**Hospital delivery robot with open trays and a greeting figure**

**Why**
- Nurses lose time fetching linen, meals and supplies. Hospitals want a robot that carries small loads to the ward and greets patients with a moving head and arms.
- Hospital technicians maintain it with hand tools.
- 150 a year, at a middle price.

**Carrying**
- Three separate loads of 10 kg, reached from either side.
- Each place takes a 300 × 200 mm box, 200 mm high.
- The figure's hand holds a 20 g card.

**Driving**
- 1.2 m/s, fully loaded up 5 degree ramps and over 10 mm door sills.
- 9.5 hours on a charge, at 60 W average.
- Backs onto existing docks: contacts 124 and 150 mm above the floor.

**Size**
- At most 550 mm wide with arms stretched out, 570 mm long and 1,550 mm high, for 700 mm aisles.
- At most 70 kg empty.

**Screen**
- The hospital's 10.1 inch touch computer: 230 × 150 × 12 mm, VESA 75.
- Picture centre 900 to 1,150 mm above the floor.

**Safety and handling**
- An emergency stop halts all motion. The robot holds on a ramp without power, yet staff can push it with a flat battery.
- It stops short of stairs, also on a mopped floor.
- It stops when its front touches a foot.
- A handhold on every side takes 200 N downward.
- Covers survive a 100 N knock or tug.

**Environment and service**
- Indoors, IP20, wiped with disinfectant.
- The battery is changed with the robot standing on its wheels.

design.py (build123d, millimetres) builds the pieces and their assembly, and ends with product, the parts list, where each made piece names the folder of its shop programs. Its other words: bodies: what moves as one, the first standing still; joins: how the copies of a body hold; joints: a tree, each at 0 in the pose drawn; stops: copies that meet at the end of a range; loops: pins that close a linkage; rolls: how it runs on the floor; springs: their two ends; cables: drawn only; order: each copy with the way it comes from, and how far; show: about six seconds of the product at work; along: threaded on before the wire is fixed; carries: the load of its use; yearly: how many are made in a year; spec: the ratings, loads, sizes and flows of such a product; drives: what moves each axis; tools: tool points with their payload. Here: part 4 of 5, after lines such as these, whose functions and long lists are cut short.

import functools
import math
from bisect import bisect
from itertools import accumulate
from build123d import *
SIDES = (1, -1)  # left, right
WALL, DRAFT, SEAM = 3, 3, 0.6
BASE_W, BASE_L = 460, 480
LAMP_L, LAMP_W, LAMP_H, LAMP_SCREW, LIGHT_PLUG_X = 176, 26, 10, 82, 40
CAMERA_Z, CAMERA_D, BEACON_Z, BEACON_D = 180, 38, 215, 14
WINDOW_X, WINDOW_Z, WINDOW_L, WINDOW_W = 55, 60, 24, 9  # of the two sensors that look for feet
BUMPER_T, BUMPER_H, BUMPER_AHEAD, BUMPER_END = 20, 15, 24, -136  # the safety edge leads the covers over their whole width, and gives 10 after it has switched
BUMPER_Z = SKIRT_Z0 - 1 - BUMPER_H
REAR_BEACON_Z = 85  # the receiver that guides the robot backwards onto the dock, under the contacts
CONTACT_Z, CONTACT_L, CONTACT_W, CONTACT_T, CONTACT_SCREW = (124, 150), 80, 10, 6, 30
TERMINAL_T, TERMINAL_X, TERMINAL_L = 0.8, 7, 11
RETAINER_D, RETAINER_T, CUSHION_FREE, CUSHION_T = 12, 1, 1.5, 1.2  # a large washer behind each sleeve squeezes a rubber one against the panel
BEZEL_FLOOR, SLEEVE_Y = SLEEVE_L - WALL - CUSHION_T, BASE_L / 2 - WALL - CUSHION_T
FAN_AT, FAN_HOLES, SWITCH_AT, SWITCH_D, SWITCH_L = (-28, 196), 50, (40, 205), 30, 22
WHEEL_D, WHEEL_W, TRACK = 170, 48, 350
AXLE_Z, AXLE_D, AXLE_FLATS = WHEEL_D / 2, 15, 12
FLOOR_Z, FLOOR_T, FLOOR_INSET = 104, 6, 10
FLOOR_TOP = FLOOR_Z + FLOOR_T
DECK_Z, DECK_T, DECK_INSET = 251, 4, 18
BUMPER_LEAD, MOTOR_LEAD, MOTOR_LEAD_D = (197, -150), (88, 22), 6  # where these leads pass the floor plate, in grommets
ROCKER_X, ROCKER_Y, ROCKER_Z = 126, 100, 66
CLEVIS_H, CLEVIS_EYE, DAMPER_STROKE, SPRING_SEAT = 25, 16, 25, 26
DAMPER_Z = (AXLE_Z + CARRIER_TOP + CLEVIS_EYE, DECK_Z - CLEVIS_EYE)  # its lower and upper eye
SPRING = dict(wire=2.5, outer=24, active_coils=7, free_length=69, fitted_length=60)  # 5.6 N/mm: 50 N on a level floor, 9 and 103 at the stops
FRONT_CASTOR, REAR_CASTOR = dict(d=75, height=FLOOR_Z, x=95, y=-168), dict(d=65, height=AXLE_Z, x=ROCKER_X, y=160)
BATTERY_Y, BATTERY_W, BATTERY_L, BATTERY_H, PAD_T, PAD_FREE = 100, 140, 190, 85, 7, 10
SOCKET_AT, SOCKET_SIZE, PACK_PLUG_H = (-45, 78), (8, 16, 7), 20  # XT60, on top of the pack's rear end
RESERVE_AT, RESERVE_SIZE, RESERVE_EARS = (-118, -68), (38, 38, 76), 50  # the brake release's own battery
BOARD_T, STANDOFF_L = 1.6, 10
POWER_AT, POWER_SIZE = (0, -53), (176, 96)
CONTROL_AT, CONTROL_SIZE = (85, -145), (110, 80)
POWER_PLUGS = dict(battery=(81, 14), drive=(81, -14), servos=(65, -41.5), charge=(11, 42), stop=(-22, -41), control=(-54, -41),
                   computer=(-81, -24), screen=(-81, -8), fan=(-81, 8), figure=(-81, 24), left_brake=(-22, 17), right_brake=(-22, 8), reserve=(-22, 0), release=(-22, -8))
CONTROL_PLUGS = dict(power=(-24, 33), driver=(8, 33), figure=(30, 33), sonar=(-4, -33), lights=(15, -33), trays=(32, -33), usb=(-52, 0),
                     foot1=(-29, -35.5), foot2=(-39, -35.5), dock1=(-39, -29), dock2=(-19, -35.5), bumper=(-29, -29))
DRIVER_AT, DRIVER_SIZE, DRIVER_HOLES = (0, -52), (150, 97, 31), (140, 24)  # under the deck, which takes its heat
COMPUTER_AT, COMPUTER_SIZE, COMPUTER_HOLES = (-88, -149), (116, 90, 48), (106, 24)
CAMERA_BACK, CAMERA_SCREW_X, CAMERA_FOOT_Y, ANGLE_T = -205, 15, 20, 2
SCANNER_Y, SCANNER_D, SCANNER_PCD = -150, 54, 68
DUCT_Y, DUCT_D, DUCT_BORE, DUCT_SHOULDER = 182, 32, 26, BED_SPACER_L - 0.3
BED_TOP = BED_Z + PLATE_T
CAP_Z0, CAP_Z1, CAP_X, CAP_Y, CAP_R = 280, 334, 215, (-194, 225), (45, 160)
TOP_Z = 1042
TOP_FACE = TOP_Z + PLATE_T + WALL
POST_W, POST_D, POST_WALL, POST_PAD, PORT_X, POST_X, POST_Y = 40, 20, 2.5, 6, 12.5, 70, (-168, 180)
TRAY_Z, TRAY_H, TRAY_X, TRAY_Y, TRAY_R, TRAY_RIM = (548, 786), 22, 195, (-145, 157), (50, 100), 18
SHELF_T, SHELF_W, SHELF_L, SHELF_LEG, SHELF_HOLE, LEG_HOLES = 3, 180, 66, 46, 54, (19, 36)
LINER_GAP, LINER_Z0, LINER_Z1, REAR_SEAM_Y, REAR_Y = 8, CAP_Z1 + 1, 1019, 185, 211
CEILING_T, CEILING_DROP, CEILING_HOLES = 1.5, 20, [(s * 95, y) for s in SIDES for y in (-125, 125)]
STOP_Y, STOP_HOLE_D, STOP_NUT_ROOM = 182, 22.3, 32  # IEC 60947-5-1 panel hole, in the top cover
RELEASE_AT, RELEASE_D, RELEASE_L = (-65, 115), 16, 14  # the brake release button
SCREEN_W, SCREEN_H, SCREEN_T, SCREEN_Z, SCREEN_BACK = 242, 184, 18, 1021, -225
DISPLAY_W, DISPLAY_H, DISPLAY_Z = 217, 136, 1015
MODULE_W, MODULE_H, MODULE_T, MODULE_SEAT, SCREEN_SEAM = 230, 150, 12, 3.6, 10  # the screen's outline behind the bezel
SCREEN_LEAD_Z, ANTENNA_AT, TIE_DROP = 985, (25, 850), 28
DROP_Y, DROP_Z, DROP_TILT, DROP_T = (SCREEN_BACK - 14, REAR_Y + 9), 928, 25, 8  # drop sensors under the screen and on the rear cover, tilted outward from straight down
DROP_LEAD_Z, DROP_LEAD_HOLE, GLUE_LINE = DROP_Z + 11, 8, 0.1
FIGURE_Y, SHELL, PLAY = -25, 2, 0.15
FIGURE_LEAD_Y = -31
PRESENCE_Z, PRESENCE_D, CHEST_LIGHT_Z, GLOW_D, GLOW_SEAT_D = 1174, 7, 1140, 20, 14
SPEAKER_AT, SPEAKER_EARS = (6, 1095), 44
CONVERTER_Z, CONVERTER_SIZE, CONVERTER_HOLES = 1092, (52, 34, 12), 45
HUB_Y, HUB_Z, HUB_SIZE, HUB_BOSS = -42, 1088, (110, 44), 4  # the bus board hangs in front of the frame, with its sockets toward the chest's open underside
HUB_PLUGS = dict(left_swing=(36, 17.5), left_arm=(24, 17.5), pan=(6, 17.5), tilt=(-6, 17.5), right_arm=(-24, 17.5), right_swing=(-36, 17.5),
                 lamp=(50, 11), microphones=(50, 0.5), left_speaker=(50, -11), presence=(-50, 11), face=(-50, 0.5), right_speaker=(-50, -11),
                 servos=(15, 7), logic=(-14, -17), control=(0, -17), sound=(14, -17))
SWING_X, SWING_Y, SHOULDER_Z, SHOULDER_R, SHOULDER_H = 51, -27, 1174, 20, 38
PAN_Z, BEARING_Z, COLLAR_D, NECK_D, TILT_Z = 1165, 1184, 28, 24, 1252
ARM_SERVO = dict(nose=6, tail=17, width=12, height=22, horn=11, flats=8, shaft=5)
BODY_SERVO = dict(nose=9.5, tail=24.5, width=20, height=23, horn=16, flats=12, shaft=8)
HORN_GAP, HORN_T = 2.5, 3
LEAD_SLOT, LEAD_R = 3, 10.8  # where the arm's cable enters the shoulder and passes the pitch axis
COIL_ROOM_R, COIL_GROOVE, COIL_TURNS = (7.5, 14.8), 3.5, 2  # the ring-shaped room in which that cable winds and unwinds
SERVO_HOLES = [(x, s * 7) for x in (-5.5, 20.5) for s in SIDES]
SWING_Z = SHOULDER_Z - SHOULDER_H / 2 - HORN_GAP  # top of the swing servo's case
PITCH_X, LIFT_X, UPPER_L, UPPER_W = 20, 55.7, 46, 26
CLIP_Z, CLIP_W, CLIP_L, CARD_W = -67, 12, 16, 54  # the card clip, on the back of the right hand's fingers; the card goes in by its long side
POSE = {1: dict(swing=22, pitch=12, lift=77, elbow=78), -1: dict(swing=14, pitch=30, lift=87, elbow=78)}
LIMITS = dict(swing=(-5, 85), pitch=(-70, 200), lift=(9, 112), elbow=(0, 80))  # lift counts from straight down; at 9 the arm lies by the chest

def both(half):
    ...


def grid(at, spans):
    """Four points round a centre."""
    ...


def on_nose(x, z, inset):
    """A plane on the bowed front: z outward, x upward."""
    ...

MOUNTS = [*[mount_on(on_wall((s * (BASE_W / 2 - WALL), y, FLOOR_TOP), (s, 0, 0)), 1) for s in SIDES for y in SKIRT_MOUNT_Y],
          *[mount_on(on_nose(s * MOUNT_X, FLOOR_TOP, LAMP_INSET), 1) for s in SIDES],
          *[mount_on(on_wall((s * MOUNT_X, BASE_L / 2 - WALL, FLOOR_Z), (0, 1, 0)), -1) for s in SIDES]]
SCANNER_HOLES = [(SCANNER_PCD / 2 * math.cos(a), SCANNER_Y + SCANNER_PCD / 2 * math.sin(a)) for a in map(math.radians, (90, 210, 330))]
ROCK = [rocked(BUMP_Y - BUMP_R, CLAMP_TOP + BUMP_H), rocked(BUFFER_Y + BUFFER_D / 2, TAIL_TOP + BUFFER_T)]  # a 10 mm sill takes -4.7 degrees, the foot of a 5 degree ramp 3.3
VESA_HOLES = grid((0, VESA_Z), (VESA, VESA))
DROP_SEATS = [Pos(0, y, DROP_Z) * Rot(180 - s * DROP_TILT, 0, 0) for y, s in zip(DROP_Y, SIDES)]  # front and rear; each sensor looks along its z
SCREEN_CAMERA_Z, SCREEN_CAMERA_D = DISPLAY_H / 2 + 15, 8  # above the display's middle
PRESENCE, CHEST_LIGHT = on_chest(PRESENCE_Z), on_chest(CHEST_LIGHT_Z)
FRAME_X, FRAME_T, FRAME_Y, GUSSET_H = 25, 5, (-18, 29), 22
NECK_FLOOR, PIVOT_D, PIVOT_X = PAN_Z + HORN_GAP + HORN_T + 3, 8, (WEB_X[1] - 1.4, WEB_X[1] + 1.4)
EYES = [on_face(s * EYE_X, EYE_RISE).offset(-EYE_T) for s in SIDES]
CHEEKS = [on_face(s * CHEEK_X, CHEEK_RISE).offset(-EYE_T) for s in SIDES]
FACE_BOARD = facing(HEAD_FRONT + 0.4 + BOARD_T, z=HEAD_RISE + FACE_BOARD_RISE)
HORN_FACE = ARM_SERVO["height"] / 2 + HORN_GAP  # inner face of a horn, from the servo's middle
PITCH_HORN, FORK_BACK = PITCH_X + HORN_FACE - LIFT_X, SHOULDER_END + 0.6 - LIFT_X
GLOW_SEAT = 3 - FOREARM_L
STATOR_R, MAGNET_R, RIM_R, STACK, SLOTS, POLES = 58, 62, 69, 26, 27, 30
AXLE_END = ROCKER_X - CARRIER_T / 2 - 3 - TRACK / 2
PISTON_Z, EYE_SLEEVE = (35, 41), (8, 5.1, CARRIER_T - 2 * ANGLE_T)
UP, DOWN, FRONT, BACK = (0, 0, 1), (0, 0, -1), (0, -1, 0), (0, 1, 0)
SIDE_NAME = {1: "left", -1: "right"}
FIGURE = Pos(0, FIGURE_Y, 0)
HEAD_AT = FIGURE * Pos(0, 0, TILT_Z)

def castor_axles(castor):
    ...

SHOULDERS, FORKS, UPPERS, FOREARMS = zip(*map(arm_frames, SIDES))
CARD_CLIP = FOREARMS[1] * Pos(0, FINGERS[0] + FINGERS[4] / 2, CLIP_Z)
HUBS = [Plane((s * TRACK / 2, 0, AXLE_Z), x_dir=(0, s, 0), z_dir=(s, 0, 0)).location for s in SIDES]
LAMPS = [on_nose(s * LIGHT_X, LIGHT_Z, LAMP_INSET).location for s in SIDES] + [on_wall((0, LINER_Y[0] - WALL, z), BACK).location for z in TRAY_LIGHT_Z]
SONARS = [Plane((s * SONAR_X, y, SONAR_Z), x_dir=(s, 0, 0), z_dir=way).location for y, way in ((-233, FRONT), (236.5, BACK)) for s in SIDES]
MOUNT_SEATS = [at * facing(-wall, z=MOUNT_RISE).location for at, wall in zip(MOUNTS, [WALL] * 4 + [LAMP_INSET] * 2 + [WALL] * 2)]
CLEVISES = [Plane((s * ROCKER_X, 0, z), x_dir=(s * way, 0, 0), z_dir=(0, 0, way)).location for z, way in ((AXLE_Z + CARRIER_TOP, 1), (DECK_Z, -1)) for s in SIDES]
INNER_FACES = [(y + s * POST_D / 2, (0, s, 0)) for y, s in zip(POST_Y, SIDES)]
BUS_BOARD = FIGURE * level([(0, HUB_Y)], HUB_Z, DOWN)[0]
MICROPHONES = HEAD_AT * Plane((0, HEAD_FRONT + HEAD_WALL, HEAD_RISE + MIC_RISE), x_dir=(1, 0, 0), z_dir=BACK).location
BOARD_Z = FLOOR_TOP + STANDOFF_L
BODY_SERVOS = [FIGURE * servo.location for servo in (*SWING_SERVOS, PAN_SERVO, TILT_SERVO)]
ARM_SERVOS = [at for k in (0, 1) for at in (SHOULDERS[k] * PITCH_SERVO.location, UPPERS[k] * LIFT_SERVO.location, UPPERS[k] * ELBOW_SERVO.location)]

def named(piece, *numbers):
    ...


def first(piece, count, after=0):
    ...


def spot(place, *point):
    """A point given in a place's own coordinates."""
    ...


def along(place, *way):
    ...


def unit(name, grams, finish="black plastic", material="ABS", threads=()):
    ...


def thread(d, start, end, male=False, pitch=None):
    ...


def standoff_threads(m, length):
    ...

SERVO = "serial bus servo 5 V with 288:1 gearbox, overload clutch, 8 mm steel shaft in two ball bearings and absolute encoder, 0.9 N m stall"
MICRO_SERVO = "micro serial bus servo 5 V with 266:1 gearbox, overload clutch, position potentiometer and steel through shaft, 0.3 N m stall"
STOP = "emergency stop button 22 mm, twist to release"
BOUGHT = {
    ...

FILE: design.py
    "Laser scanner": unit("laser scanner 360 degrees 30 m, 5 V 2 W", 190, threads=[thread(3, (x, y - SCANNER_Y, 0), (x, y - SCANNER_Y, -8)) for x, y in SCANNER_HOLES]),
    "Depth camera": unit("depth camera USB 5 V 2 W, field 87 x 58 degrees, 0.2 to 3 m", 110, "#8d8f96 paint", "aluminium", [thread(3, (s * CAMERA_SCREW_X, 0, 0), (s * CAMERA_SCREW_X, 0, 8)) for s in SIDES]),
    "Ultrasonic sensor": unit("ultrasonic range sensor 5 V, RS485", 18, "#55565c plastic"), "Foot sensor": unit("infrared time-of-flight proximity sensor 5 V with switching output", 6, "#3a3b42 plastic"),
    "Drop sensor": unit("infrared time-of-flight drop sensor 5 V, RS485, 8 x 8 zones over 45 degrees, 4 m", 3, "#3a3b42 plastic"),
    "Docking sensor": unit("infrared docking receiver 5 V", 4, "#8d8f96 plastic"),
    "Bumper": unit("hollow rubber safety edge switch 15 x 20 with self-adhesive foot and 8.2 kilohm end resistor", 110, "black rubber", "rubber"),
    "Fan": unit("fan 60 x 15, 12 V 1 W, with filter", 35, threads=[thread(4, (x, y, 0), (x, y, 15)) for x, y in grid((0, 0), (FAN_HOLES, FAN_HOLES))]),
    "Main switch": unit("two-pole latching main switch 30 mm, 36 V 50 A", 45, threads=[thread(SWITCH_D, (0, 0, 0), (0, 0, -12), male=True, pitch=1)]),
    "Switch nut": unit("panel nut M30x1", 3, threads=[thread(SWITCH_D, (0, 0, 0), (0, 0, 4), pitch=1)]),
    "Board standoff": unit("hexagon standoff M3x10, male to female", 2, "brass", "brass", standoff_threads(3, STANDOFF_L)),
    "Ceiling standoff": unit("hexagon standoff M4x20, male to female", 6, "brass", "brass", standoff_threads(4, CEILING_DROP)),
    "Base top standoff": unit("hexagon standoff M4x20, male to female", 6, "brass", "brass", standoff_threads(4, CAP_Z1 - WALL - BED_TOP)),
    "Stop button barrel": unit(STOP, 18, "#f0c419 plastic", threads=[thread(22, (0, 0, -1), (0, 0, -WALL - 8), male=True, pitch=1)]), "Stop button": unit(STOP, 14, "#c81e1e plastic"),
    "Stop contacts": unit("contact block 2 NC 24 V 3 A with ring nut M22x1", 24, threads=[thread(22, (0, 0, 0), (0, 0, -8), pitch=1)]),
    "Grommet": unit("push-in cable grommet 22 x 18", 1, "black rubber", "rubber"), "Contact sleeve": unit("brass spacer 6 x 3.2 x 6", 1, "nickel", "brass"),
    "Slit grommet": unit("slit cable grommet 22 x 6", 3, "black rubber", "rubber"), "Contact washer": unit("large brass washer M3, 12 x 1", 0.9, "nickel", "brass"),
    "Rubber washer": unit("EPDM sealing washer 6 x 12 x 1.5", 0.2, "black rubber", "rubber"),
    "Ring terminal": unit("crimp ring terminal M3 with lock teeth, angled", 0.6, "nickel", "brass"), "Cable tie": unit("self-adhesive cable tie mount with tie", 2, material="PA6"),
    "Antenna": unit("self-adhesive flexible antenna, Wi-Fi and 4G", 2),
    **{name: unit("EPDM sealing washer 4 x 9 x 1", 0.1, "black rubber", "rubber") for name in ("Sealing washer", "Mount washer")},
    "Touchscreen": unit("10.1 inch open-frame touchscreen with computer, 230 x 150 x 12, 12 V 10 W, VESA 75", 620, "#dde8ee plastic", threads=[thread(4, (x, z - DISPLAY_Z, 0), (x, z - DISPLAY_Z, 9)) for x, z in VESA_HOLES]),
    "Screen camera": unit("camera module USB 5 V", 3, "#3a3b42 plastic"), "Speaker": unit("speaker 34 mm 4 ohm 3 W", 24),
    "Servo converter": unit("step-down converter module, 18 to 36 V in, 5 V 15 A out", 22, "green plastic", "FR4"),
    "Presence sensor": unit("PIR presence sensor 5 V", 2, "#6d6468 plastic"), "Microphone array": unit("four microphone array USB 5 V, self-adhesive gasket", 6, "green plastic", "FR4"),
    "Chest light": unit("domed LED lamp 20 mm 5 V 0.1 W", 3, "#efdff0 plastic"), "Hand light": unit("high domed LED lamp 20 mm 5 V 0.1 W", 3, "#bfdcf8 plastic"),
    "Body servo": unit(SERVO, 26, threads=[thread(2, (x, y, -BODY_SERVO["height"]), (x, y, 6 - BODY_SERVO["height"])) for x, y in SERVO_HOLES]),
    "Body servo horn": unit(SERVO, 9, "steel", "steel", [thread(3, (0, 0, HORN_GAP + HORN_T), (0, 0, -1))]),
    "Card clip": unit("nickel-plated spring steel card clip 12 x 16, 6 N", 1, "nickel", "steel"),
    "Arm servo": unit(MICRO_SERVO, 12),
    "Arm servo horn": unit(MICRO_SERVO, 7, "steel", "steel", [thread(2, (0, 0, s * (HORN_FACE + HORN_T)), (0, 0, s * (HORN_FACE - 3))) for s in SIDES]),
}

bodies, joints, drives, stops, tools, loops, springs = {"base": ["Floor plate-1"]}, [], [], [], [], [], []


def hinge(name, on, moves, at, axis, **more):
    joints.append(dict(name=name, type="hinge", on=on, moves=moves, at=list(at), axis=list(axis), **more))


for k, s in enumerate(SIDES):
    side, n = SIDE_NAME[s], k + 1
    bodies[f"{side} carrier"] = [*(f"{piece}-{n}" for piece in ("Wheel carrier", "Axle clamp", "Bump stop", "Castor arm", "Rebound buffer", "Rear castor plate", "Damper clevis", "Clevis nut", "Damper bolt", "Damper sleeve")),
                                 *named("Pivot bush", n, n + 2), *first("Clamp screw", 2, 2 * k), *first("Castor arm screw", 2, 2 * k), *first("Castor screw", 4, 8 + 4 * k),
                                 *(f"Hub motor {part}-{n}" for part in ("stator", "winding", "encoder", "brake"))]
    bodies[f"{side} wheel"] = [f"Tyre-{n}", *(f"Hub motor {part}-{n}" for part in ("rotor", "magnets", "cover")), *first("Hub motor bearing", 2, 2 * k)]
    hinge(f"{side} suspension", "base", f"{side} carrier", (s * ROCKER_X, ROCKER_Y, ROCKER_Z), (1, 0, 0), range=ROCK)
    stops += [dict(joint=f"{side} suspension", at=end, between=[f"{buffer}-{n}", "Floor plate-1"]) for end, buffer in zip(ROCK, ("Bump stop", "Rebound buffer"))]
    hinge(f"{side} wheel", f"{side} carrier", f"{side} wheel", spot(HUBS[k]), (1, 0, 0))
    drives.append(dict(joint=f"{side} wheel", by=[f"Hub motor stator-{n}", f"Hub motor rotor-{n}"], rated=6, peak=16, speed=810, brake=True))
    tube, piston, seat = f"{side} damper tube", f"{side} damper rod", DAMPER_Z[0] + SPRING_SEAT
    bodies[tube], bodies[piston] = [f"Damper tube-{n}", f"Suspension spring-{n}"], [f"Damper rod-{n}"]
    hinge(f"{side} damper eye", f"{side} carrier", tube, (s * ROCKER_X, 0, DAMPER_Z[0]), (1, 0, 0))
    joints.append(dict(name=f"{side} damper", type="slide", on=tube, moves=piston, at=[s * ROCKER_X, 0, DAMPER_Z[0] + PISTON_Z[1]], axis=UP, range=list(both(DAMPER_STROKE / 2))))
    loops.append(dict(between=[piston, "base"], at=[s * ROCKER_X, 0, DAMPER_Z[1]], axis=[1, 0, 0]))
    springs.append({"copy": f"Suspension spring-{n}", "from": [tube, [s * ROCKER_X, 0, seat]], "to": [piston, [s * ROCKER_X, 0, seat + SPRING["fitted_length"]]]})

for n, (piece, size, k) in enumerate([(*row, k) for row in (("Castor", FRONT_CASTOR), ("Rear castor", REAR_CASTOR)) for k in (0, 1)], 1):
    on = "base" if size is FRONT_CASTOR else f"{SIDE_NAME[SIDES[k]]} carrier"
    bodies[f"castor fork {n}"], bodies[f"castor wheel {n}"] = named(f"{piece} fork", k + 1), named(f"{piece} wheel", k + 1)
    hinge(f"castor swivel {n}", on, f"castor fork {n}", (SIDES[k] * size["x"], size["y"], size["height"] - 13), UP)
    hinge(f"castor wheel {n}", f"castor fork {n}", f"castor wheel {n}", spot(castor_axles(size)[k]), (1, 0, 0))

bodies["stop button"] = ["Stop button-1"]
joints.append(dict(name="stop button", type="slide", on="base", moves="stop button", at=[0, STOP_Y, TOP_FACE + 6], axis=DOWN, range=[0, 4], holds_by=["Stop button-1", "Stop button barrel-1"]))
stops.append(dict(joint="stop button", at=4, between=["Stop button-1", "Stop button barrel-1"]))

bodies["neck"] = ["Neck-1", "Neck O-ring-1", "Neck bearing inner-1", "Body servo horn-3", "Body horn screw-3", "Body servo-4", *first("Servo screw", 4, 12)]
bodies["head"] = ["Head front-1", "Head back-1", "Head cradle-1", "Body servo horn-4", "Face-1", "Face board-1", "Microphone array-1",
                  *first("Head screw", 4), *first("Face screw", 4), *first("Eye ring", 2), *first("Cheek light", 2)]
hinge("neck pan", "base", "neck", (0, FIGURE_Y, BEARING_Z), UP, range=[-40, 40])
hinge("neck tilt", "neck", "head", spot(HEAD_AT), (1, 0, 0), range=[-20, 20])
drives += [dict(joint=joint, by=[f"Body servo-{n}", f"Body servo horn-{n}"], rated=0.3, peak=0.9, speed=120) for joint, n in (("neck pan", 3), ("neck tilt", 4))]

for k, s in enumerate(SIDES):
    side, n = SIDE_NAME[s], k + 1
    pitch, lift, elbow = 3 * k + 1, 3 * k + 2, 3 * k + 3
    links = ["base", *(f"{side} {link}" for link in ("shoulder", "shoulder fork", "upper arm", "forearm"))]
    bodies[links[1]] = [f"Shoulder base-{n}", f"Shoulder cap-{n}", f"Body servo horn-{n}", f"Body horn screw-{n}", f"Arm servo-{pitch}", *first("Arm screw", 2, 5 * k)]
    bodies[links[2]] = [*(f"{piece}-{n}" for piece in ("Shoulder fork", "Fork clamp", "Pitch horn screw", "Pitch horn washer")), *first("Fork screw", 2, 2 * k),
                        *named("Arm servo horn", pitch, lift), *first("Horn screw", 2, 4 * k)]
    bodies[links[3]] = [*first("Upper arm", 2, 2 * k), *named("Arm servo", lift, elbow), *first("Arm screw", 2, 5 * k + 2)]
    bodies[links[4]] = [f"Forearm shell-{n}", f"Forearm cover-{n}", f"Hand light-{n}", *first("Card clip", k), f"Arm servo horn-{elbow}", *first("Horn screw", 2, 4 * k + 2), f"Arm screw-{5 * k + 5}"]
    axes = [("swing", BODY_SERVOS[k], (0, 0, -s), "Body servo", n, 0.3, 0.9), ("pitch", ARM_SERVOS[pitch - 1], along(SHOULDERS[k], -s, 0, 0), "Arm servo", pitch, 0.1, 0.3),
            ("lift", FORKS[k], along(FORKS[k], 0, -1, 0), "Arm servo", lift, 0.1, 0.3), ("elbow", FOREARMS[k], along(FOREARMS[k], -1, 0, 0), "Arm servo", elbow, 0.1, 0.3)]
    for (axis, at, way, servo, number, rated, peak), on, moves in zip(axes, links, links[1:]):
        name = f"{side} elbow" if axis == "elbow" else f"{side} shoulder {axis}"
        hinge(name, on, moves, spot(at), way, range=[end - POSE[s][axis] for end in LIMITS[axis]])
        parts = [f"{servo}-{number}", f"{servo} horn-{number}"]
        drives.append(dict(joint=name, by=parts[::-1] if axis == "lift" else parts, rated=rated, peak=peak, speed=180))
    tools += [dict(on=name, at=spot(CARD_CLIP, 0, 0.5, -CARD_W / 2), payload_kg=0.02) for name in first("Card clip", k)]

LEVELS = {"Base top-1": BED_TOP + WALL, **{f"Tray-{n}": z + SHELF_T + WALL for n, z in enumerate(TRAY_Z, 1)}}
tools += [dict(on=name, at=[0, 0, z], payload_kg=10) for name, z in LEVELS.items()]


def joined(kind, pieces, to):
    return [[a, b, kind] for a, b in zip(pieces, to * len(pieces) if len(to) == 1 else to)]


BOSSES = first("Front cover boss", 6) + first("Rear cover boss", 6)
joins = [
    *joined("press", first("Pivot bush", 4), named("Wheel carrier", 1, 2, 1, 2)), *joined("glue", first("Rebound buffer", 2), first("Castor arm", 2)),
    *joined("glue", first("Tray peg", 4), named("Tray", 1, 1, 2, 2)), *joined("rests", first("Tray", 2), first("Tray plate", 2)),
    *joined("glue", first("Contact bezel", 2), ["Rear panel-1"]), ["Head cradle-1", "Head back-1", "glue"], ["Battery plug-1", "Battery-1", "press"],
    *joined("press", first("Boss insert", 12), BOSSES),  # knurled, and melted in
    *joined("press", first("Mount nut", 8), first("Cover mount", 8)), *joined("press", first("Clevis nut", 4), first("Damper clevis", 4)),  # clinched
    *joined("press", first("Figure insert", 4), ["Chest frame-1"]),  # knurled, and melted in
    *joined("press", first("Bracket nut", 16), named("Tray bracket", *(1 + j // 4 for j in range(16)))),  # clinched
    *joined("press", first("Tray nut", 8), named("Tray bracket", 1, 1, 3, 3, 2, 2, 4, 4)), *joined("press", first("Panel pin", 4), ["Deck plate-1"]),  # clinched
    *joined("press", first("Grommet", 3), ["Top plate-1", "Screen bracket-1", "Floor plate-1"]), *joined("press", first("Slit grommet", 2), ["Floor plate-1"]),
    *joined("glue", BOSSES, ["Front cover-1"] * 6 + ["Rear cover-1"] * 6),
    *joined("glue", first("Liner boss", 8), ["Front liner-1"] * 4 + ["Rear liner-1"] * 4), *joined("glue", first("Bracket seal", 4), ["Front liner-1"] * 2 + ["Rear liner-1"] * 2),
    *joined("glue", first("Light housing", 4), ["Front panel-1"] * 2 + ["Front liner-1"] * 2), *joined("glue", first("Light lens", 4), first("Light housing", 4)),
    *joined("glue", [*first("Ultrasonic sensor", 2), *first("Foot sensor", 2), "Docking sensor-1"], ["Front panel-1"]), ["Bumper-1", "Bumper bow-1", "glue"],
    *joined("glue", first("Drop sensor", 2), ["Screen bezel-1", "Sensor hood-1"]), ["Sensor hood-1", "Rear cover-1", "glue"],
    *joined("glue", [*first("Ultrasonic sensor", 2, 2), "Docking sensor-2"], ["Rear panel-1"]), *joined("glue", first("Antenna", 2), ["Rear cover-1"]),
    *joined("glue", [*first("Eye ring", 2), *first("Cheek light", 2), "Head front-1"], ["Face-1"]), *joined("glue", ["Presence sensor-1", "Chest light-1"], ["Chest-1"]),
    *joined("glue", first("Hand light", 2), first("Forearm shell", 2)),
    ["Card clip-1", "Forearm shell-2", "glue"],  # not to the forearm cover, which still comes off sideways
    ["Battery pad-1", "Battery strap-1", "glue"], ["Screen camera-1", "Screen bezel-1", "glue"], ["Microphone array-1", "Head front-1", "glue"],
    *joined("glue", first("Cable tie", 2), named("Tray bracket", 3, 4)),
    ["Neck bearing outer-1", "Chest frame-1", "glue"],  # epoxy, which fills the sintered seat's play
]


def put(names, way=None, travel=60, **more):
    names = [names] if isinstance(names, str) else names
    return {"put": names, **({"from": list(way), "travel": travel} if way else {}), **more}


def group(name, *steps):
    return {"group": name, "steps": list(steps)}


def wheel_steps(k):
    n, name = k + 1, f"{SIDE_NAME[SIDES[k]]} drive"
    motor = [f"Hub motor {part}-{n}" for part in ("stator", "winding", "encoder", "brake", "rotor", "magnets", "cover")] + [f"Tyre-{n}", *first("Hub motor bearing", 2, 2 * k)]
    out, inward = (SIDES[k], 0, 0), (-SIDES[k], 0, 0)
    return [group(name, put(f"Wheel carrier-{n}"), put(f"Pivot bush-{n}", inward, 20), put(f"Pivot bush-{n + 2}", out, 20),
                  put(f"Castor arm-{n}", UP), put([*first("Castor arm screw", 2, 2 * k), f"Rebound buffer-{n}"], UP),
                  put(castor_parts("Rear castor", n), DOWN, 30), put(first("Castor screw", 4, 8 + 4 * k), DOWN, 90)),
            put(f"@{name}", path=[[SIDES[k] * 45, 0, 0], [0, 0, -130]]), put(f"Pivot washer-{n}", out), put(f"Pivot screw-{n}", out), put(motor, DOWN, 190),
            group(f"{name} clamp", put(f"Axle clamp-{n}"), put(f"Bump stop-{n}", UP)), put(f"@{name} clamp", DOWN, 100),
            *clevis_steps(k), put(first("Clamp screw", 2, 2 * k), UP),
            group(f"{name} strut", put([f"Damper tube-{n}", f"Damper rod-{n}", *named("Damper sleeve", n, n + 2)]), put(f"Suspension spring-{n}", UP, 100)),  # the upper seat is a slotted collar, which goes in last
            put(f"@{name} strut", UP), put(f"Damper bolt-{n}", inward, 40)]


def clevis_steps(k):
    name = f"clevis {k + 1}"
    return [group(name, put(f"Damper clevis-{k + 1}"), put(f"Clevis nut-{k + 1}", along(CLEVISES[k], 1, 0, 0), 10)), put(f"@{name}", along(CLEVISES[k], 0, 0, 1))]


def castor_parts(castor, n):
    return [f"{castor} {part}-{n}" for part in ("plate", "fork", "wheel")]


def mount_steps(k):
    """A cover mount gets its nut, and is screwed to the floor plate."""
    name, way = f"mount {k + 1}", along(MOUNTS[k], 0, 0, 1)
    return [group(name, put(f"Cover mount-{k + 1}"), put(f"Mount nut-{k + 1}", along(MOUNTS[k], 0, 1, 0), 25)), put(f"@{name}", way), put(first("Mount foot screw", 2, 2 * k), way)]


def cover_steps(*mounts):
    """A base cover is screwed to its mounts from outside."""
    return [put(f"Mount {piece}-{k + 1}", along(MOUNT_SEATS[k], 0, 0, 1)) for k in mounts for piece in ("washer", "screw")]


def lamp_steps(k):
    n, inward = k + 1, along(LAMPS[k], 0, 0, -1)
    return [group(f"light {n}", put(f"Light housing-{n}"), put(f"Light lens-{n}", along(LAMPS[k], 0, 0, 1), 10), put(f"Light board-{n}", inward, 10),
                  put(first("Light screw", 2, 2 * k), inward, 10)), put(f"@light {n}", inward)]


def bracket_steps(k):
    """A tray bracket gets its six nuts, and goes onto its posts."""
    name, (column, tray) = f"bracket {k + 1}", divmod(k, 2)
    inward = INNER_FACES[column][1]
    return [group(name, put(f"Tray bracket-{k + 1}"), put(first("Bracket nut", 4, 4 * k), inward, 10),
                  put(first("Tray nut", 2, 4 * tray + 2 * column), DOWN, 10)), put(f"@{name}", inward)]


def servo_parts(servo, n):
    return [f"{servo}-{n}", f"{servo} horn-{n}"]


def arm_steps(k):
    n, name = k + 1, f"{SIDE_NAME[SIDES[k]]} arm"
    pitch, lift, elbow = (servo_parts("Arm servo", 3 * k + j) for j in (1, 2, 3))
    fore, aft, out, back = along(FORKS[k], 0, -1, 0), along(FORKS[k], 0, 1, 0), along(FOREARMS[k], 1, 0, 0), along(FOREARMS[k], -1, 0, 0)
    outward = along(FORKS[k], 1, 0, 0)
    return [group(name, put(f"Upper arm-{2 * k + 1}"), put(lift, fore, 35), put(elbow, fore, 35), put(f"Upper arm-{2 * k + 2}", fore, 35),
                  put(f"Arm screw-{5 * k + 3}", aft, 25), put(f"Arm screw-{5 * k + 4}", fore, 25),
                  put(f"Forearm shell-{n}", back, 35), put(f"Forearm cover-{n}", out, 35), put([f"Horn screw-{4 * k + 3}", f"Arm screw-{5 * k + 5}"], out, 35),
                  put(f"Horn screw-{4 * k + 4}", back, 20), put(f"Hand light-{n}", along(FOREARMS[k], 0, 0, -1), 35),
                  *[put(name, along(FOREARMS[k], 0, 1, 0), 35) for name in first("Card clip", k)],
                  group(f"{name} fork", put(pitch), *[put(f"{piece}-{n}", outward, 40) for piece in ("Shoulder fork", "Pitch horn washer", "Pitch horn screw")]),
                  put(f"@{name} fork", aft, 35), put(f"Horn screw-{4 * k + 1}", aft, 15),
                  put(f"Fork clamp-{n}", fore, 25), put([*first("Fork screw", 2, 2 * k), f"Horn screw-{4 * k + 2}"], fore, 25)),
            put(f"Shoulder base-{n}", UP), put(f"Body horn screw-{n}", UP), put(f"@{name}", UP, 90), put(f"Shoulder cap-{n}", UP), put(first("Arm screw", 2, 5 * k), UP)]


LEFT, RIGHT = (1, 0, 0), (-1, 0, 0)
# The figure is built on the bench. Its leads hang down beside the bus board and are plugged in last, from the chest's open underside; those from the column have 150 to spare for that.
FIGURE_STEPS = [
    put("Chest frame-1"), put(first("Figure insert", 4), DOWN), put(servo_parts("Body servo", 1), UP), put(servo_parts("Body servo", 2), UP),
    put(servo_parts("Body servo", 3), BACK), put(first("Servo screw", 12), DOWN, 100), put(["Neck bearing outer-1", "Neck bearing inner-1"], UP),
    put("Speaker-1", LEFT), put(first("Frame screw", 2), LEFT), put("Speaker-2", RIGHT), put(first("Frame screw", 2, 2), RIGHT),
    put("Servo bus board-1", DOWN), put(first("Frame screw", 5, 4), DOWN), put("Servo converter-1", BACK), put(first("Converter screw", 2), BACK),
    group("chest", put("Chest-1"), put("Presence sensor-1", PRESENCE.z_dir), put("Chest light-1", CHEST_LIGHT.z_dir)), put("@chest", UP, 160), put(first("Chest screw", 2), UP),
    *arm_steps(0), *arm_steps(1),
    group("neck", put("Neck-1"), put("Neck O-ring-1", DOWN, 30)), put("@neck", UP), put("Body horn screw-3", UP, 120), put(servo_parts("Body servo", 4), LEFT), put(first("Servo screw", 4, 12), RIGHT),
    group("face", put("Face-1"), *[put(name, seat.z_dir, 20) for name, seat in zip(first("Eye ring", 2) + first("Cheek light", 2), EYES + CHEEKS)],
          put("Face board-1", BACK), put(first("Face screw", 4), BACK), put("Head front-1", BACK), put("Microphone array-1", BACK)),
    put("@face", FRONT, 90), group("head back", put("Head back-1"), put("Head cradle-1", FRONT, 80)), put("@head back", BACK, 90), put(first("Head screw", 4), BACK, 80),
]
order = [
    put("Floor plate-1"), *[step for k in range(8) for step in mount_steps(k)], *[put(castor_parts("Castor", n), DOWN, 30) for n in (1, 2)], put(first("Castor screw", 8), DOWN, 110),
    group("pivot", put("Pivot shaft-1"), put("Pivot block-1", LEFT), put("Pivot block-2", RIGHT)), put("@pivot", DOWN), put(first("Floor screw", 4, 4), UP),
    put(first("Shaft set screw", 2), FRONT), *wheel_steps(0), *wheel_steps(1), put(first("Deck spacer", 4), UP), put(first("Floor screw", 4), DOWN, 110),
    group("bumper", put("Bumper bow-1"), put(first("Bumper post", 6), UP), put(first("Bow screw", 6), DOWN), put("Bumper-1", FRONT, 120)),
    put("@bumper", DOWN, 110), put([*first("Floor screw", 6, 8), *first("Slit grommet", 2), "Grommet-3"], UP),
    put(["Release battery-1", "Navigation computer-1", "Camera bracket-1", *first("Board standoff", 10)], UP, 180),
    group("strap", put("Battery strap-1"), put("Battery pad-1", DOWN, 130)), put("@strap", UP, 180), put(first("Unit screw", 12), UP, 180),
    put("Depth camera-1", FRONT), put(first("Camera screw", 2), BACK, 20),
    put(["Power board-1", "Control board-1"], UP, 170), put(first("Board screw", 10), UP, 170),
    group("deck", put("Deck plate-1"), put(first("Panel pin", 4), UP), put(["Laser scanner-1", "Motor driver-1"], DOWN), put(first("Scanner screw", 3), UP), put(first("Driver screw", 4), DOWN),
          *clevis_steps(2), *clevis_steps(3), put(first("Clevis screw", 4), DOWN)),
    put(first("Deck stud", 4), UP), put("@deck", UP, 90), put([*first("Bed spacer", 4), "Cable duct-1"], UP), put("Damper bolt-3", LEFT), put("Damper bolt-4", RIGHT),
    # The pack is changed the same way, with the robot on its wheels: the rear panel's two screws come out from behind, and its leads are long enough to lay it aside.
    put("Battery-1", BACK, 250), put("Battery keeper-1", BACK), put(first("Keeper screw", 2), UP, 30), put("Battery plug-1", path=[[0, 0, 12], [0, 90, 0]]),
    put("Left skirt-1", LEFT, 90), *cover_steps(0, 1), put("Right skirt-1", RIGHT, 90), *cover_steps(2, 3),
    group("front panel", put("Front panel-1"), *lamp_steps(0), *lamp_steps(1), put(first("Ultrasonic sensor", 2) + first("Foot sensor", 2), BACK), put("Docking sensor-1", FRONT)),
    put("@front panel", FRONT, 90), *cover_steps(4, 5),
    group("rear panel", put("Rear panel-1"), put([*first("Ultrasonic sensor", 2, 2), "Fan-1"], FRONT),
          put([*first("Contact bezel", 2), *first("Fan screw", 4), "Main switch-1", "Docking sensor-2"], BACK), put(first("Charging contact", 2), BACK),
          *[put(first(piece, 4), FRONT) for piece in ("Contact sleeve", "Rubber washer", "Contact washer")],
          put(first("Ring terminal", 2), FRONT), put([*first("Contact screw", 4), "Switch nut-1"], FRONT)),
    put("@rear panel", BACK, 90), *cover_steps(6, 7),
    group("tower", put("Bed plate-1"), put(first("Column post", 4), UP), put(first("Post screw", 8), DOWN)), put("@tower", UP), put(first("Bed screw", 4), UP),
    put(first("Base top standoff", 4), UP), put("Base top-1", UP, 780), put(first("Sealing washer", 4), UP), put(first("Base top screw", 4), UP),
    *[step for k in range(4) for step in bracket_steps(k)], put(first("Bracket screw", 8), FRONT), put(first("Bracket screw", 8, 8), BACK), put(first("Cable tie", 2), BACK),
    put("Top plate-1", UP), put(first("Top screw", 8), UP), put("Grommet-1", DOWN), put("Rail-1", LEFT, 120), put("Rail-2", RIGHT, 120), put(first("Rail screw", 8), UP),
    group("screen bracket", put("Screen bracket-1"), put("Grommet-2", BACK, 90)), put("@screen bracket", FRONT, 90),
    put(first("Ceiling standoff", 4), path=[[0, 0, -40], [400, 0, 0]]), put(first("Screen bracket screw", 4), path=[[0, 0, -40], [0, 120, 0], [400, 0, 0]]),
    put("Top cover-1", UP), put(["Stop button barrel-1", "Stop button-1"], UP), put("Stop contacts-1", DOWN), put("Release button-1", UP), put("Release nut-1", DOWN),
    group("front cover", put("Front cover-1"), put(BOSSES[:6], BACK), put(first("Boss insert", 6), BACK)), put("@front cover", FRONT, 90), put(first("Cover screw", 6), BACK),
    group("rear cover", put("Rear cover-1"), put(BOSSES[6:] + first("Antenna", 2), FRONT), put(first("Boss insert", 6, 6), FRONT),
          group("hood", put("Sensor hood-1"), put("Drop sensor-2", along(DROP_SEATS[1], 0, 0, 1), 15)), put("@hood", BACK)), put("@rear cover", BACK), put(first("Cover screw", 6, 6), FRONT),
    group("bezel", put("Screen bezel-1"), put("Screen camera-1", FRONT), put("Drop sensor-1", along(DROP_SEATS[0], 0, 0, 1), 15)),
    group("screen", put("Screen housing-1"), put("Touchscreen-1", FRONT), put("@bezel", FRONT), put(first("Bezel screw", 4), BACK)), put("@screen", FRONT),
    put(first("Screen screw", 4), path=[[0, 150, 0], [0, 0, -60], [400, 0, 0]]),
    group("figure", *FIGURE_STEPS), put("@figure", UP), put(first("Figure screw", 4), DOWN),
    group("front liner", put("Front liner-1"), put(first("Liner boss", 4) + first("Bracket seal", 2), FRONT), *lamp_steps(2), *lamp_steps(3)), put("@front liner", path=[[0, 110, 0], [400, 0, 0]]), put(first("Liner screw", 4), BACK),
    group("rear liner", put("Rear liner-1"), put(first("Liner boss", 4, 4) + first("Bracket seal", 2, 2), BACK)), put("@rear liner", path=[[0, -110, 0], [400, 0, 0]]), put(first("Liner screw", 4, 4), FRONT),
    put("Ceiling sheet-1", path=[[0, 0, -40], [400, 0, 0]]), put(first("Ceiling screw", 4), DOWN),
    put(first("Tray plate", 2), LEFT, 400), put(first("Tray screw", 8), UP),
    *[step for n in (1, 2) for step in (group(f"tray {n}", put(f"Tray-{n}"), put(first("Tray peg", 2, 2 * n - 2), DOWN)), put(f"@tray {n}", path=[[0, 0, 10], [400, 0, 0]]))],
]

# Supply
#   25.2 V, 12 A on a ramp and 35 A for seconds: the pack with its own fuse, one pole of the main switch, then the power board's 30 A fuse, shunt and surge diode. Cores of 6 mm2.
#   The dock charges at 5 A through the switch's other pole, diodes and the shunt. So the contacts are dead, the charge is counted, and off is off on the dock too.
#   25.2 V drive rail, 33 A peak: two relays in series, each with its coil behind one contact of the stop button.
#     A small third relay, also behind the second contact, precharges the rail through a fuse and a resistor, and opens again. Either contact alone isolates the rail.
#     The control board closes the relays in turn and watches the rail, and doesn't start on a welded contact. Braking current goes back to the pack through diodes.
#     It feeds the motor driver (30 A) and, by a 5 A fuse, the servo converter, so the stop button cuts all twelve drives.
#   5 V servo rail, 15 A: the converter in the chest, to the bus board's servo inlet (13.2 A with all ten servos stalled).
#   12 V, 5 A: converter on the power board, to the navigation computer (1.3 A), the touchscreen (0.8 A) and the fan (0.1 A).
#   5 V, 5 A: converter on the power board, to the control board with its lights and sensors (1 A) and to the bus board's logic, voice and lights (1.5 A).
#   Plugs that carry different supplies differ in series or in their number of ways.
# Loads and inputs
#   Hub motors (20 A peak in the windings, 15 A from the rail), their Hall sensors and encoders: the motor driver, by one motor cable through each hollow axle.
#   Brakes (0.3 A each): two cores of that cable, to the power board. They are fed through the stop button and switched by the control board.
#   While the release button is held, the release battery lifts both brakes, also with the robot stopped, flat or switched off. It lasts for two hours of pushing.
#   Motor driver: the control board's first RS485 line. Four ultrasonic and two drop sensors, in one chain: its second. The figure's bus board: its third.
#   Foot sensors and docking sensors: inputs of the control board, a lead and a plug each. Front and tray lights: its two low-side switches.
#   The front docking sensor finds the dock's beacon; the robot turns, and the rear one, under the contacts, guides it on.
#   Each drop sensor sees the floor from 20 beyond the base to 1000 out. An edge is certain 900 ahead of the castors; no echo or no answer counts as an edge.
#   Loaded, a stop from 1.2 m/s takes 520 on a dry floor (grip 0.5) and 740 on a mopped one (0.3), with 0.1 s of reaction. Backwards the robot goes 0.3 m/s.
#   Bumper: a quiescent current through its end resistor. Pressed, cut or unplugged, it opens the relays and applies the brakes by the control board's gates.
#   Scanner, foot and ultrasonic sensors slow the robot to 0.1 m/s near anything that they see; from that it stops in 8, within the edge's travel.
#   Stop button: the power board's stop plug; the control board reads both contacts, the pack's current and the dock's voltage over the lead that also feeds it.
#   Laser scanner, depth camera, control board, touchscreen and both antennas: the navigation computer. Screen camera, microphones and sound: the touchscreen.
#   Ten servos (1.8 A stalled, the arm's 1 A) with their encoders: the bus board, by plus, minus and data. Each arm is one chain (4.8 A), the neck the third (3.6 A).
#   Face board, microphones, speakers, chest light and presence sensor: the bus board, a lead each.
BEND = 3.4  # radius of a cable's bends, in diameters
POWER_LEAD, SIGNAL_LEAD, DATA_LEAD = "#c0281e plastic", "black rubber", "grey plastic"
POLES = ((POWER_LEAD, -1.2), (SIGNAL_LEAD, 1.2))  # the wires of a two-way plug, from its middle
PLUG_Z, LOW_RUN, HIGH_RUN, ROOF_RUN, SIDE_RUN = BOARD_Z + BOARD_T + 7, FLOOR_TOP + BATTERY_H + 13, DECK_Z - 19, TOP_Z - 11, ROCKER_X - 26
DRIVER_FACE, COMPUTER_PORTS = DECK_Z - DRIVER_SIZE[2], (COMPUTER_AT[1] + 37, FLOOR_TOP + COMPUTER_SIZE[2])
BUS_Y, HUB_PLUG_H, CONVERTER_FOOT = FIGURE_Y + FRAME_Y[0] - 9, BOARD_T + 7, CONVERTER_Z - 16
SCREEN_PORT_Y = SCREEN_BACK - MODULE_SEAT


def lead(d, finish, *corners):
    """A cable in straight runs with rounded corners. A body's name among the corners carries those that follow it."""
    carrier, points = "base", []
    for corner in corners:
        if isinstance(corner, str):
            carrier = corner
        else:
            points.append((carrier, Vector(*corner)))
    ways = [(b - a).normalized() for (_, a), (_, b) in zip(points, points[1:])]
    through = [(*points[0], ways[0])]
    for (carrier, corner), before, after in zip(points[1:], ways, ways[1:]):
        reach = BEND * d * math.tan(math.radians(before.get_angle(after)) / 2)
        through += [(carrier, corner - before * reach, before), (carrier, corner + after * reach, after)]
    through.append((*points[-1], ways[-1]))
    return dict(d=d, finish=finish, through=[[carrier, [round(v, 2) for v in at], [round(v, 4) for v in way]] for carrier, at, way in through])


def bundle(finishes, d, *corners):
    """Wires side by side along one way."""
    middle, wires = lead(d, None, *corners)["through"], [[] for _ in finishes]
    step = math.tau / len(wires)
    before = Vector(middle[0][2])
    aside = Plane((0, 0, 0), z_dir=before).x_dir
    for carrier, at, way in middle:
        after = Vector(way)
        aside, before = aside - (before + after) * (aside.dot(after) / (1 + before.dot(after))), after
        for k, wire in enumerate(wires):
            out = aside * math.cos(k * step) + after.cross(aside) * math.sin(k * step)
            wire.append([carrier, [round(v, 2) for v in Vector(at) + out * (d / 2 / math.sin(step / 2))], way])
    return [dict(d=d, finish=finish, through=wire) for finish, wire in zip(finishes, wires)]

pair, trio = (functools.partial(bundle, (POWER_LEAD, SIGNAL_LEAD, DATA_LEAD)[:count]) for count in (2, 3))


def rise(x, y, start, end):
    return (x, y, start), (x, y, end)


def power(plug, z, shift=(0, 0), height=0):
    """Up from a plug of the power board."""
    return rise(*map(sum, zip(POWER_AT, POWER_PLUGS[plug], shift)), PLUG_Z + height, z)


def control(plug, z, shift=0):
    return rise(CONTROL_AT[0] + CONTROL_PLUGS[plug][0] + shift, CONTROL_AT[1] + CONTROL_PLUGS[plug][1], PLUG_Z, z)


def driver(x, edge, z):
    """Down from a port at the driver's front (-1) or rear (1) edge."""
    return rise(x, DRIVER_AT[1] + edge * 40, DRIVER_FACE, z)


def aft(x, z):
    """From under the motor driver up over the battery's strap, to a lane at z."""
    return (x, 15, LOW_RUN + 4), (x, 80, z)


def computer(x, z):
    return rise(x, *COMPUTER_PORTS, z)


def riser(x, y, z, lane):
    """Up through the duct and the rear column, past the stop button, to a lane under the top plate."""
    return *rise(x, DUCT_Y + y, z, TOP_Z - 130), *rise(lane, DUCT_Y + y, TOP_Z - 70, ROOF_RUN)


def to_screen(lane, x):
    return (lane, POST_Y[0], ROOF_RUN), (x, POST_Y[0] - 30, SCREEN_LEAD_Z), (x, SCREEN_PORT_Y, SCREEN_LEAD_Z)


def hub(plug, reach, shift=0, height=0):
    """Down from a socket of the bus board."""
    x, y = HUB_PLUGS[plug]
    return [spot(BUS_BOARD, x, y + shift, HUB_PLUG_H + z) for z in (height, reach)]


def to_figure(plug, x, y):
    """Up through the grommet in the top plate, to a socket of the bus board."""
    return *rise(x, FIGURE_Y + FIGURE_LEAD_Y + y, ROOF_RUN, TOP_FACE + 6), *hub(plug, 6)[::-1]


def to_lamp(k, shift=0):
    return [spot(LAMPS[k], LIGHT_PLUG_X, shift, -LAMP_H - BOARD_T - reach) for reach in (24, 6)]


def to_sonar(k, shift):
    return [spot(SONARS[k], shift, 0, -reach) for reach in (34, 14)]


def down_the_nose(x, z, end):
    """Between the front panel and the edge of the floor plate, so that the lead comes away with the panel."""
    return rise(x, on_nose(x, 0, (WALL + FLOOR_INSET) / 2).origin.Y, z, end)


def round_the_hub(plug, above, pin=0):
    """From a socket of the bus board round its nearest edge, to a height above it."""
    x, y = HUB_PLUGS[plug]
    edge = (x, HUB_SIZE[1] / 2 + 2.5) if y > HUB_SIZE[1] / 3 else (math.copysign(HUB_SIZE[0] / 2 + 9, x), y + pin)
    return *hub(plug, 7, pin), *[spot(BUS_BOARD, *edge, z) for z in (HUB_PLUG_H + 7, -above)]


def bus(plug, x, z):
    """Round the bus board and up the front of the chest frame; the leads from its ends pass under those from its front."""
    over, joins_at = (12, 34) if HUB_PLUGS[plug][1] > HUB_SIZE[1] / 3 else (22, 22)
    return *round_the_hub(plug, over), *rise(x, BUS_Y, HUB_Z + joins_at, z)


def up_the_neck(plug, x):
    return *bus(plug, x, NECK_FLOOR + 4), "neck", (x, FIGURE_Y + 1, NECK_FLOOR + 4)


def out_of_neck(x):
    return (x, FIGURE_Y + 1, TILT_Z - 26), (x, FIGURE_Y - 24, TILT_Z - 26), "head"


def pitch_coil(k):
    """Two turns round the fork's hub, like a clock spring. At the ends of the pitch range their radius is 9.1 and 13.3."""
    s, side = SIDES[k], SIDE_NAME[SIDES[k]]
    start = sum(LIMITS["pitch"]) / 2
    sweep_by = 360 * COIL_TURNS + POSE[s]["pitch"] - start
    x0, x1, steps, corners = PITCH_X + ARM_SERVO["height"] / 2 + 1.8, LIFT_X + FORK_BACK + COIL_GROOVE - 2.6, 16, []
    for j in range(1, steps):
        a = math.radians(start + sweep_by * j / steps)
        corners += [f"{side} shoulder fork"] * (j == steps // 2) + [spot(SHOULDERS[k], x0 + (x1 - x0) * (j - 1) / (steps - 2), s * LEAD_R * math.sin(a), LEAD_R * math.cos(a))]
    return corners


def arm_leads(k):
    """The leads over lift and elbow are cut 10 longer than they lie"""
    s, side = SIDES[k], SIDE_NAME[SIDES[k]]
    shoulder_at, fork_at, upper_at, forearm_at = SHOULDERS[k], FORKS[k], UPPERS[k], FOREARMS[k]
    nose, tail, slot_z = ARM_SERVO["nose"], ARM_SERVO["tail"], SHOULDER_Z + LEAD_SLOT / 2
    return [
        *trio(1, *bus(f"{side}_swing", s * 15, SWING_Z - 12), (s * (SWING_X - BODY_SERVO["width"] / 2), BUS_Y, SWING_Z - 12)),
        *trio(1, *bus(f"{side}_arm", s * 10, slot_z), (s * (SWING_X - 11), BUS_Y, slot_z), f"{side} shoulder",
             spot(shoulder_at, 0, 0, 12), spot(shoulder_at, PITCH_X - 7, 0, 12), spot(shoulder_at, PITCH_X - 7, 0, nose)),
        *trio(1, f"{side} shoulder", *[spot(shoulder_at, x, s * y, z) for x, y, z in ((18, 0, nose), (18, 0, 11.5), (18, 11, 9), (25, 11, 6), (30, 11, 5))],
             *pitch_coil(k), spot(fork_at, FORK_BACK + COIL_GROOVE - 2.4, 0, LEAD_R), spot(fork_at, -12, 0, LEAD_R), f"{side} upper arm", spot(upper_at, 4, 0, nose)),
        *trio(1, f"{side} upper arm", spot(upper_at, 0, 0, -tail), spot(upper_at, 0, 0, tail - UPPER_L)),
        *pair(1, f"{side} upper arm", spot(upper_at, 0, -s * 4, -UPPER_L - nose), f"{side} forearm", spot(forearm_at, 0, 6, -20),
             spot(forearm_at, 0, 9, -30), spot(forearm_at, 0, 9, -48), spot(forearm_at, 0, 0, -56), spot(forearm_at, 0, 0, GLOW_SEAT + 6)),
        *[lead(1, finish, *hub(f"{side}_speaker", 9, pin), *rise(s * 33, FIGURE_Y + SPEAKER_AT[0] - 3 * pin, HUB_Z - HUB_PLUG_H - 9, SPEAKER_AT[1] - 16.5)) for finish, pin in POLES],
    ]


def switch(x, z, reach):
    """Forward from a terminal of the main switch."""
    return [(SWITCH_AT[0] + x, BASE_L / 2 - SWITCH_L - y, z) for y in (0, reach)]


def pack(y, x):
    """Sideways from the pack's plug."""
    return [(u, BATTERY_Y + SOCKET_AT[1] + y, LOW_RUN) for u in (SOCKET_AT[0] + SOCKET_SIZE[0] / 2 + 2, x)]


def contact(k, end):
    return [(TERMINAL_X - CONTACT_SCREW, y, CONTACT_Z[k]) for y in (SLEEVE_Y - RETAINER_T - TERMINAL_L, end)]


def wheel_leads(s):
    """The grommet grips the motor's cable; a free loop of 180 under the floor plate follows the rocker."""
    side, x, y, port_y = SIDE_NAME[s], s * MOTOR_LEAD[0], MOTOR_LEAD[1], DRIVER_AT[1] + 40
    return [lead(MOTOR_LEAD_D, SIGNAL_LEAD, *driver(s * 55, 1, 200), (x, port_y, 172), *rise(x, y, 138, ROCKER_Z), (s * LOOP_X, 54, 70),
                 f"{side} carrier", (s * LOOP_X, 0, AXLE_Z), (s * AXLE_MOUTH, 0, AXLE_Z)),
            lead(2.5, SIGNAL_LEAD, *power(f"{side}_brake", 188), *driver(s * 50, 1, 188)[::-1])]  # the brake's cores leave the jacket at the driver's plug


def to_drop(k, x, z):
    """From the height z into the back of a drop sensor."""
    return [spot(DROP_SEATS[k], x, 0, -reach) for reach in ((z - DROP_Z) / math.cos(math.radians(DROP_TILT)), DROP_T)]


AXLE_MOUTH, WINDOW_LEAD_X, WINDOW_TOP = TRACK / 2 + AXLE_END, WINDOW_X + 12, WINDOW_Z + WINDOW_W / 2 + 2.5
LOOP_X, UNDER_RUN, CHARGE_RUN, CONVERTER_Y = 28, LOW_RUN + 4, SWITCH_AT[1] - 8, FIGURE_Y + FRAME_Y[1]
BEHIND_SCREEN, UNDER_SCREEN = SCREEN_BACK - (SHELL + MODULE_SEAT) / 2, DISPLAY_Z - MODULE_H / 2 - 2.7
cables = [
    lead(5, POWER_LEAD, *pack(3.6, SWITCH_AT[0] - 7), switch(-7, LOW_RUN, 0)[0]),
    lead(5, POWER_LEAD, *switch(7, LOW_RUN, 40), (88, 60, LOW_RUN), *power("battery", LOW_RUN, (0, 3.6), 8)[::-1]),
    lead(5, SIGNAL_LEAD, *pack(-3.6, SWITCH_AT[0] - 7), (62, 30, LOW_RUN), *power("battery", LOW_RUN, (0, -3.6), 8)[::-1]),
    *[lead(5, finish, *power("drive", 160, (0, y), 8), *driver(x, -1, 200)[::-1]) for finish, y, x in ((POWER_LEAD, -3.6, 58), (SIGNAL_LEAD, 3.6, 48))],
    *wheel_leads(1), *wheel_leads(-1),
    lead(3, POWER_LEAD, *contact(1, 207), (SWITCH_AT[0] - 5, 207, CONTACT_Z[1]), *switch(-5, CHARGE_RUN, 11)[::-1]),
    lead(3, POWER_LEAD, *switch(5, CHARGE_RUN, 12), (80, 206, CHARGE_RUN), (80, -22, CHARGE_RUN), *power("charge", CHARGE_RUN - 20, (2.5, 0), 3)[::-1]),
    lead(3, SIGNAL_LEAD, *contact(0, 207), (77, 207, CONTACT_Z[0]), (77, -18, 166), *power("charge", 166, (-2.5, 0), 3)[::-1]),
    *pair(1.4, *power("fan", 146), (-78, 200, 146), (-78, 229, 170), (FAN_AT[0] - 30, 229, 170)),
    *pair(1.4, *power("reserve", 198), *rise(*RESERVE_AT, 198, FLOOR_TOP + RESERVE_SIZE[2])),
    lead(4, POWER_LEAD, *power("computer", 180), *computer(-108, 180)[::-1]),
    lead(5, DATA_LEAD, *power("control", 172), *control("power", 172)[::-1]),
    lead(3, DATA_LEAD, *control("driver", 175), *driver(20, -1, 200)[::-1]),
    lead(3.5, SIGNAL_LEAD, *[(x, CONTROL_AT[1], PLUG_Z - 4) for x in (CONTROL_AT[0] - CONTROL_SIZE[0] / 2, COMPUTER_AT[0] + COMPUTER_SIZE[0] / 2 - 11)]),
    lead(3.5, SIGNAL_LEAD, *computer(-52, 190), *rise(0, SCANNER_Y + 10, 190, DECK_Z - 32)),
    lead(3, SIGNAL_LEAD, *rise(-60, COMPUTER_AT[1] - 37, COMPUTER_PORTS[1], CAMERA_Z), (-31, COMPUTER_AT[1] - 37, CAMERA_Z), (-31, CAMERA_BACK, CAMERA_Z)),
    *pair(1.4, *control("lights", 170, 2.5), *to_lamp(0)),
    *pair(1.4, *control("lights", 204, -2.5), (-100, -184, 204), *to_lamp(1)),
    lead(3, DATA_LEAD, *control("sonar", 165), *to_sonar(0, 8)),
    lead(3, DATA_LEAD, *to_sonar(0, -8)[::-1], (50, -197, 209), (-50, -197, 209), *to_sonar(1, -8)),
    lead(3, DATA_LEAD, *to_sonar(1, 8)[::-1], (-SIDE_RUN, -90, HIGH_RUN), (-SIDE_RUN, 90, HIGH_RUN), *to_sonar(3, 8)),
    lead(3, DATA_LEAD, *to_sonar(3, -8)[::-1], (-60, 205, HIGH_RUN), (60, 205, HIGH_RUN), *to_sonar(2, -8)),
    lead(1.5, DATA_LEAD, *to_sonar(2, 8)[::-1], (60, DUCT_Y, 240), *rise(4, DUCT_Y, 240, DROP_Z - 50), (1.5, REAR_Y - 14, DROP_LEAD_Z), *to_drop(1, 1.5, DROP_LEAD_Z)),
    lead(1, DATA_LEAD, *to_drop(1, -1.5, DROP_LEAD_Z)[::-1], (-1.5, REAR_Y - 14, DROP_LEAD_Z), *[(-34.5, y, ROOF_RUN) for y in (REAR_Y - 14, POST_Y[0] + 8)],  # a flat lead
         *[(0, y, SCREEN_LEAD_Z - 6) for y in (POST_Y[0] - 26, BEHIND_SCREEN)], (0, BEHIND_SCREEN, UNDER_SCREEN), *to_drop(0, 0, UNDER_SCREEN)),
    lead(2.5, DATA_LEAD, *control("foot1", 156), *down_the_nose(WINDOW_LEAD_X, 156, WINDOW_TOP)),
    lead(2.5, DATA_LEAD, *control("foot2", 154), (34, -216, 154), (-45, -216, 154), *down_the_nose(-WINDOW_LEAD_X, 154, WINDOW_TOP)),
    lead(2.5, DATA_LEAD, *control("dock1", BEACON_Z), (0, -208, BEACON_Z), (0, 12 - BASE_L / 2, BEACON_Z)),
    lead(2.5, DATA_LEAD, *control("dock2", HIGH_RUN), (SIDE_RUN, -90, HIGH_RUN), (SIDE_RUN, 90, HIGH_RUN), (SIDE_RUN, 200, 160), *rise(0, BASE_L / 2 - 7, 160, REAR_BEACON_Z + BEACON_D / 2)),
    lead(2.5, DATA_LEAD, *control("bumper", 144), *rise(*BUMPER_LEAD, 144, 80), *rise((BASE_W - BUMPER_T) / 2, BUMPER_END + 12, 45, BUMPER_Z + BUMPER_H / 2),
         ((BASE_W - BUMPER_T) / 2, BUMPER_END, BUMPER_Z + BUMPER_H / 2)),
    lead(4, POWER_LEAD, *power("stop", UNDER_RUN), *aft(-8, 226), *rise(0, DUCT_Y - 7, 226, TOP_FACE - WALL - 36)),
    lead(2.5, POWER_LEAD, *power("release", UNDER_RUN), *aft(-20, 236), *riser(-3.5, 0, 236, -38), (-38, RELEASE_AT[1], ROOF_RUN - 3),
         *rise(*RELEASE_AT, ROOF_RUN - 3, TOP_FACE - RELEASE_L)),
    lead(4, POWER_LEAD, *power("screen", UNDER_RUN), *aft(-72, 222), *riser(-7, -4, 222, -30), *to_screen(-30, -4)),
    lead(4, DATA_LEAD, *computer(-70, UNDER_RUN), *aft(-30, HIGH_RUN), *riser(7, -4, HIGH_RUN, 30), *to_screen(30, 4)),
    lead(4, POWER_LEAD, *power("figure", UNDER_RUN), *aft(-81, 227), *riser(-7, 4, 227, -22), (-22, 0, ROOF_RUN), *to_figure("logic", -5, 3)),
    lead(3, DATA_LEAD, *control("figure", 222), (SIDE_RUN, 15, 222), *riser(7, 4, 222, 22), (22, 0, ROOF_RUN), *to_figure("control", 4, 0)),
    lead(4, POWER_LEAD, *power("servos", 152), (30, -70, UNDER_RUN), *aft(20, 218), *riser(0, 5, 218, 26), (26, 100, ROOF_RUN - 5), (0, 20, ROOF_RUN - 5),
         *rise(0, BUS_Y + 2.6, ROOF_RUN - 5, TOP_FACE + 9), *rise(0, CONVERTER_Y + 6, TOP_FACE + 9, CONVERTER_FOOT)),
    *[lead(3, finish, *hub("servos", reach, shift, 3), (13, FIGURE_Y - 10, HUB_Z - HUB_PLUG_H - reach), *[(x, CONVERTER_Y - y, CONVERTER_FOOT + 3) for y in (12, 0)])
      for finish, shift, reach, x in ((POWER_LEAD, -2.5, 19, 6), (SIGNAL_LEAD, 2.5, 23, 13))],
    *pair(1.4, *control("trays", 227), (SIDE_RUN - 4, 15, 227), *riser(0, 0, 227, 38), (38, POST_Y[0] - 12, ROOF_RUN), (14, POST_Y[0] - 18, 1000), *to_lamp(3, 1.3)),
    *pair(1.4, *to_lamp(3, -1.3)[::-1], *to_lamp(2)),
    lead(3, SIGNAL_LEAD, *to_screen(0, 0)[::-1], *to_figure("sound", 4, -4)),
    lead(2, SIGNAL_LEAD, *rise(0, SCREEN_PORT_Y - 6, DISPLAY_Z + SCREEN_CAMERA_Z - SCREEN_CAMERA_D / 2, DISPLAY_Z + MODULE_H / 2)),
    *[lead(1.5, SIGNAL_LEAD, *computer(-88 + s * 4, 242), (-88 + s * 4, 15, 242), *rise(s * 2, DUCT_Y + 9, 242, 620), *rise(s * ANTENNA_AT[0], REAR_Y - WALL - 1, 720, ANTENNA_AT[1] - 45)) for s in SIDES],
    *trio(1, *bus("pan", 6, PAN_Z - 12), (6, FIGURE_Y - BODY_SERVO["nose"], PAN_Z - 12)),
    *trio(1, *up_the_neck("tilt", 0), (0, FIGURE_Y + 1, TILT_Z - BODY_SERVO["nose"])),
    *trio(1, *up_the_neck("face", -3), *out_of_neck(-3), *[spot(HEAD_AT * FACE_BOARD.location, -3, 0, -reach) for reach in (26, 6)]),
    lead(2, DATA_LEAD, *up_the_neck("microphones", 3), *out_of_neck(3), *[spot(MICROPHONES, 3, 0, reach) for reach in (25, 3)]),
    *[lead(1, finish, *round_the_hub("lamp", 24, pin), *[spot(FIGURE * CHEST_LIGHT.location, pin, 0, -reach) for reach in (18 - pin, 6)]) for finish, pin in POLES],
    lead(1.5, DATA_LEAD, *round_the_hub("presence", 24), (-12, BUS_Y - 14, CHEST_LIGHT_Z), *[spot(FIGURE * PRESENCE.location, 0, -reach, -7) for reach in (18, PRESENCE_D / 2)]),
    *arm_leads(0), *arm_leads(1),
]
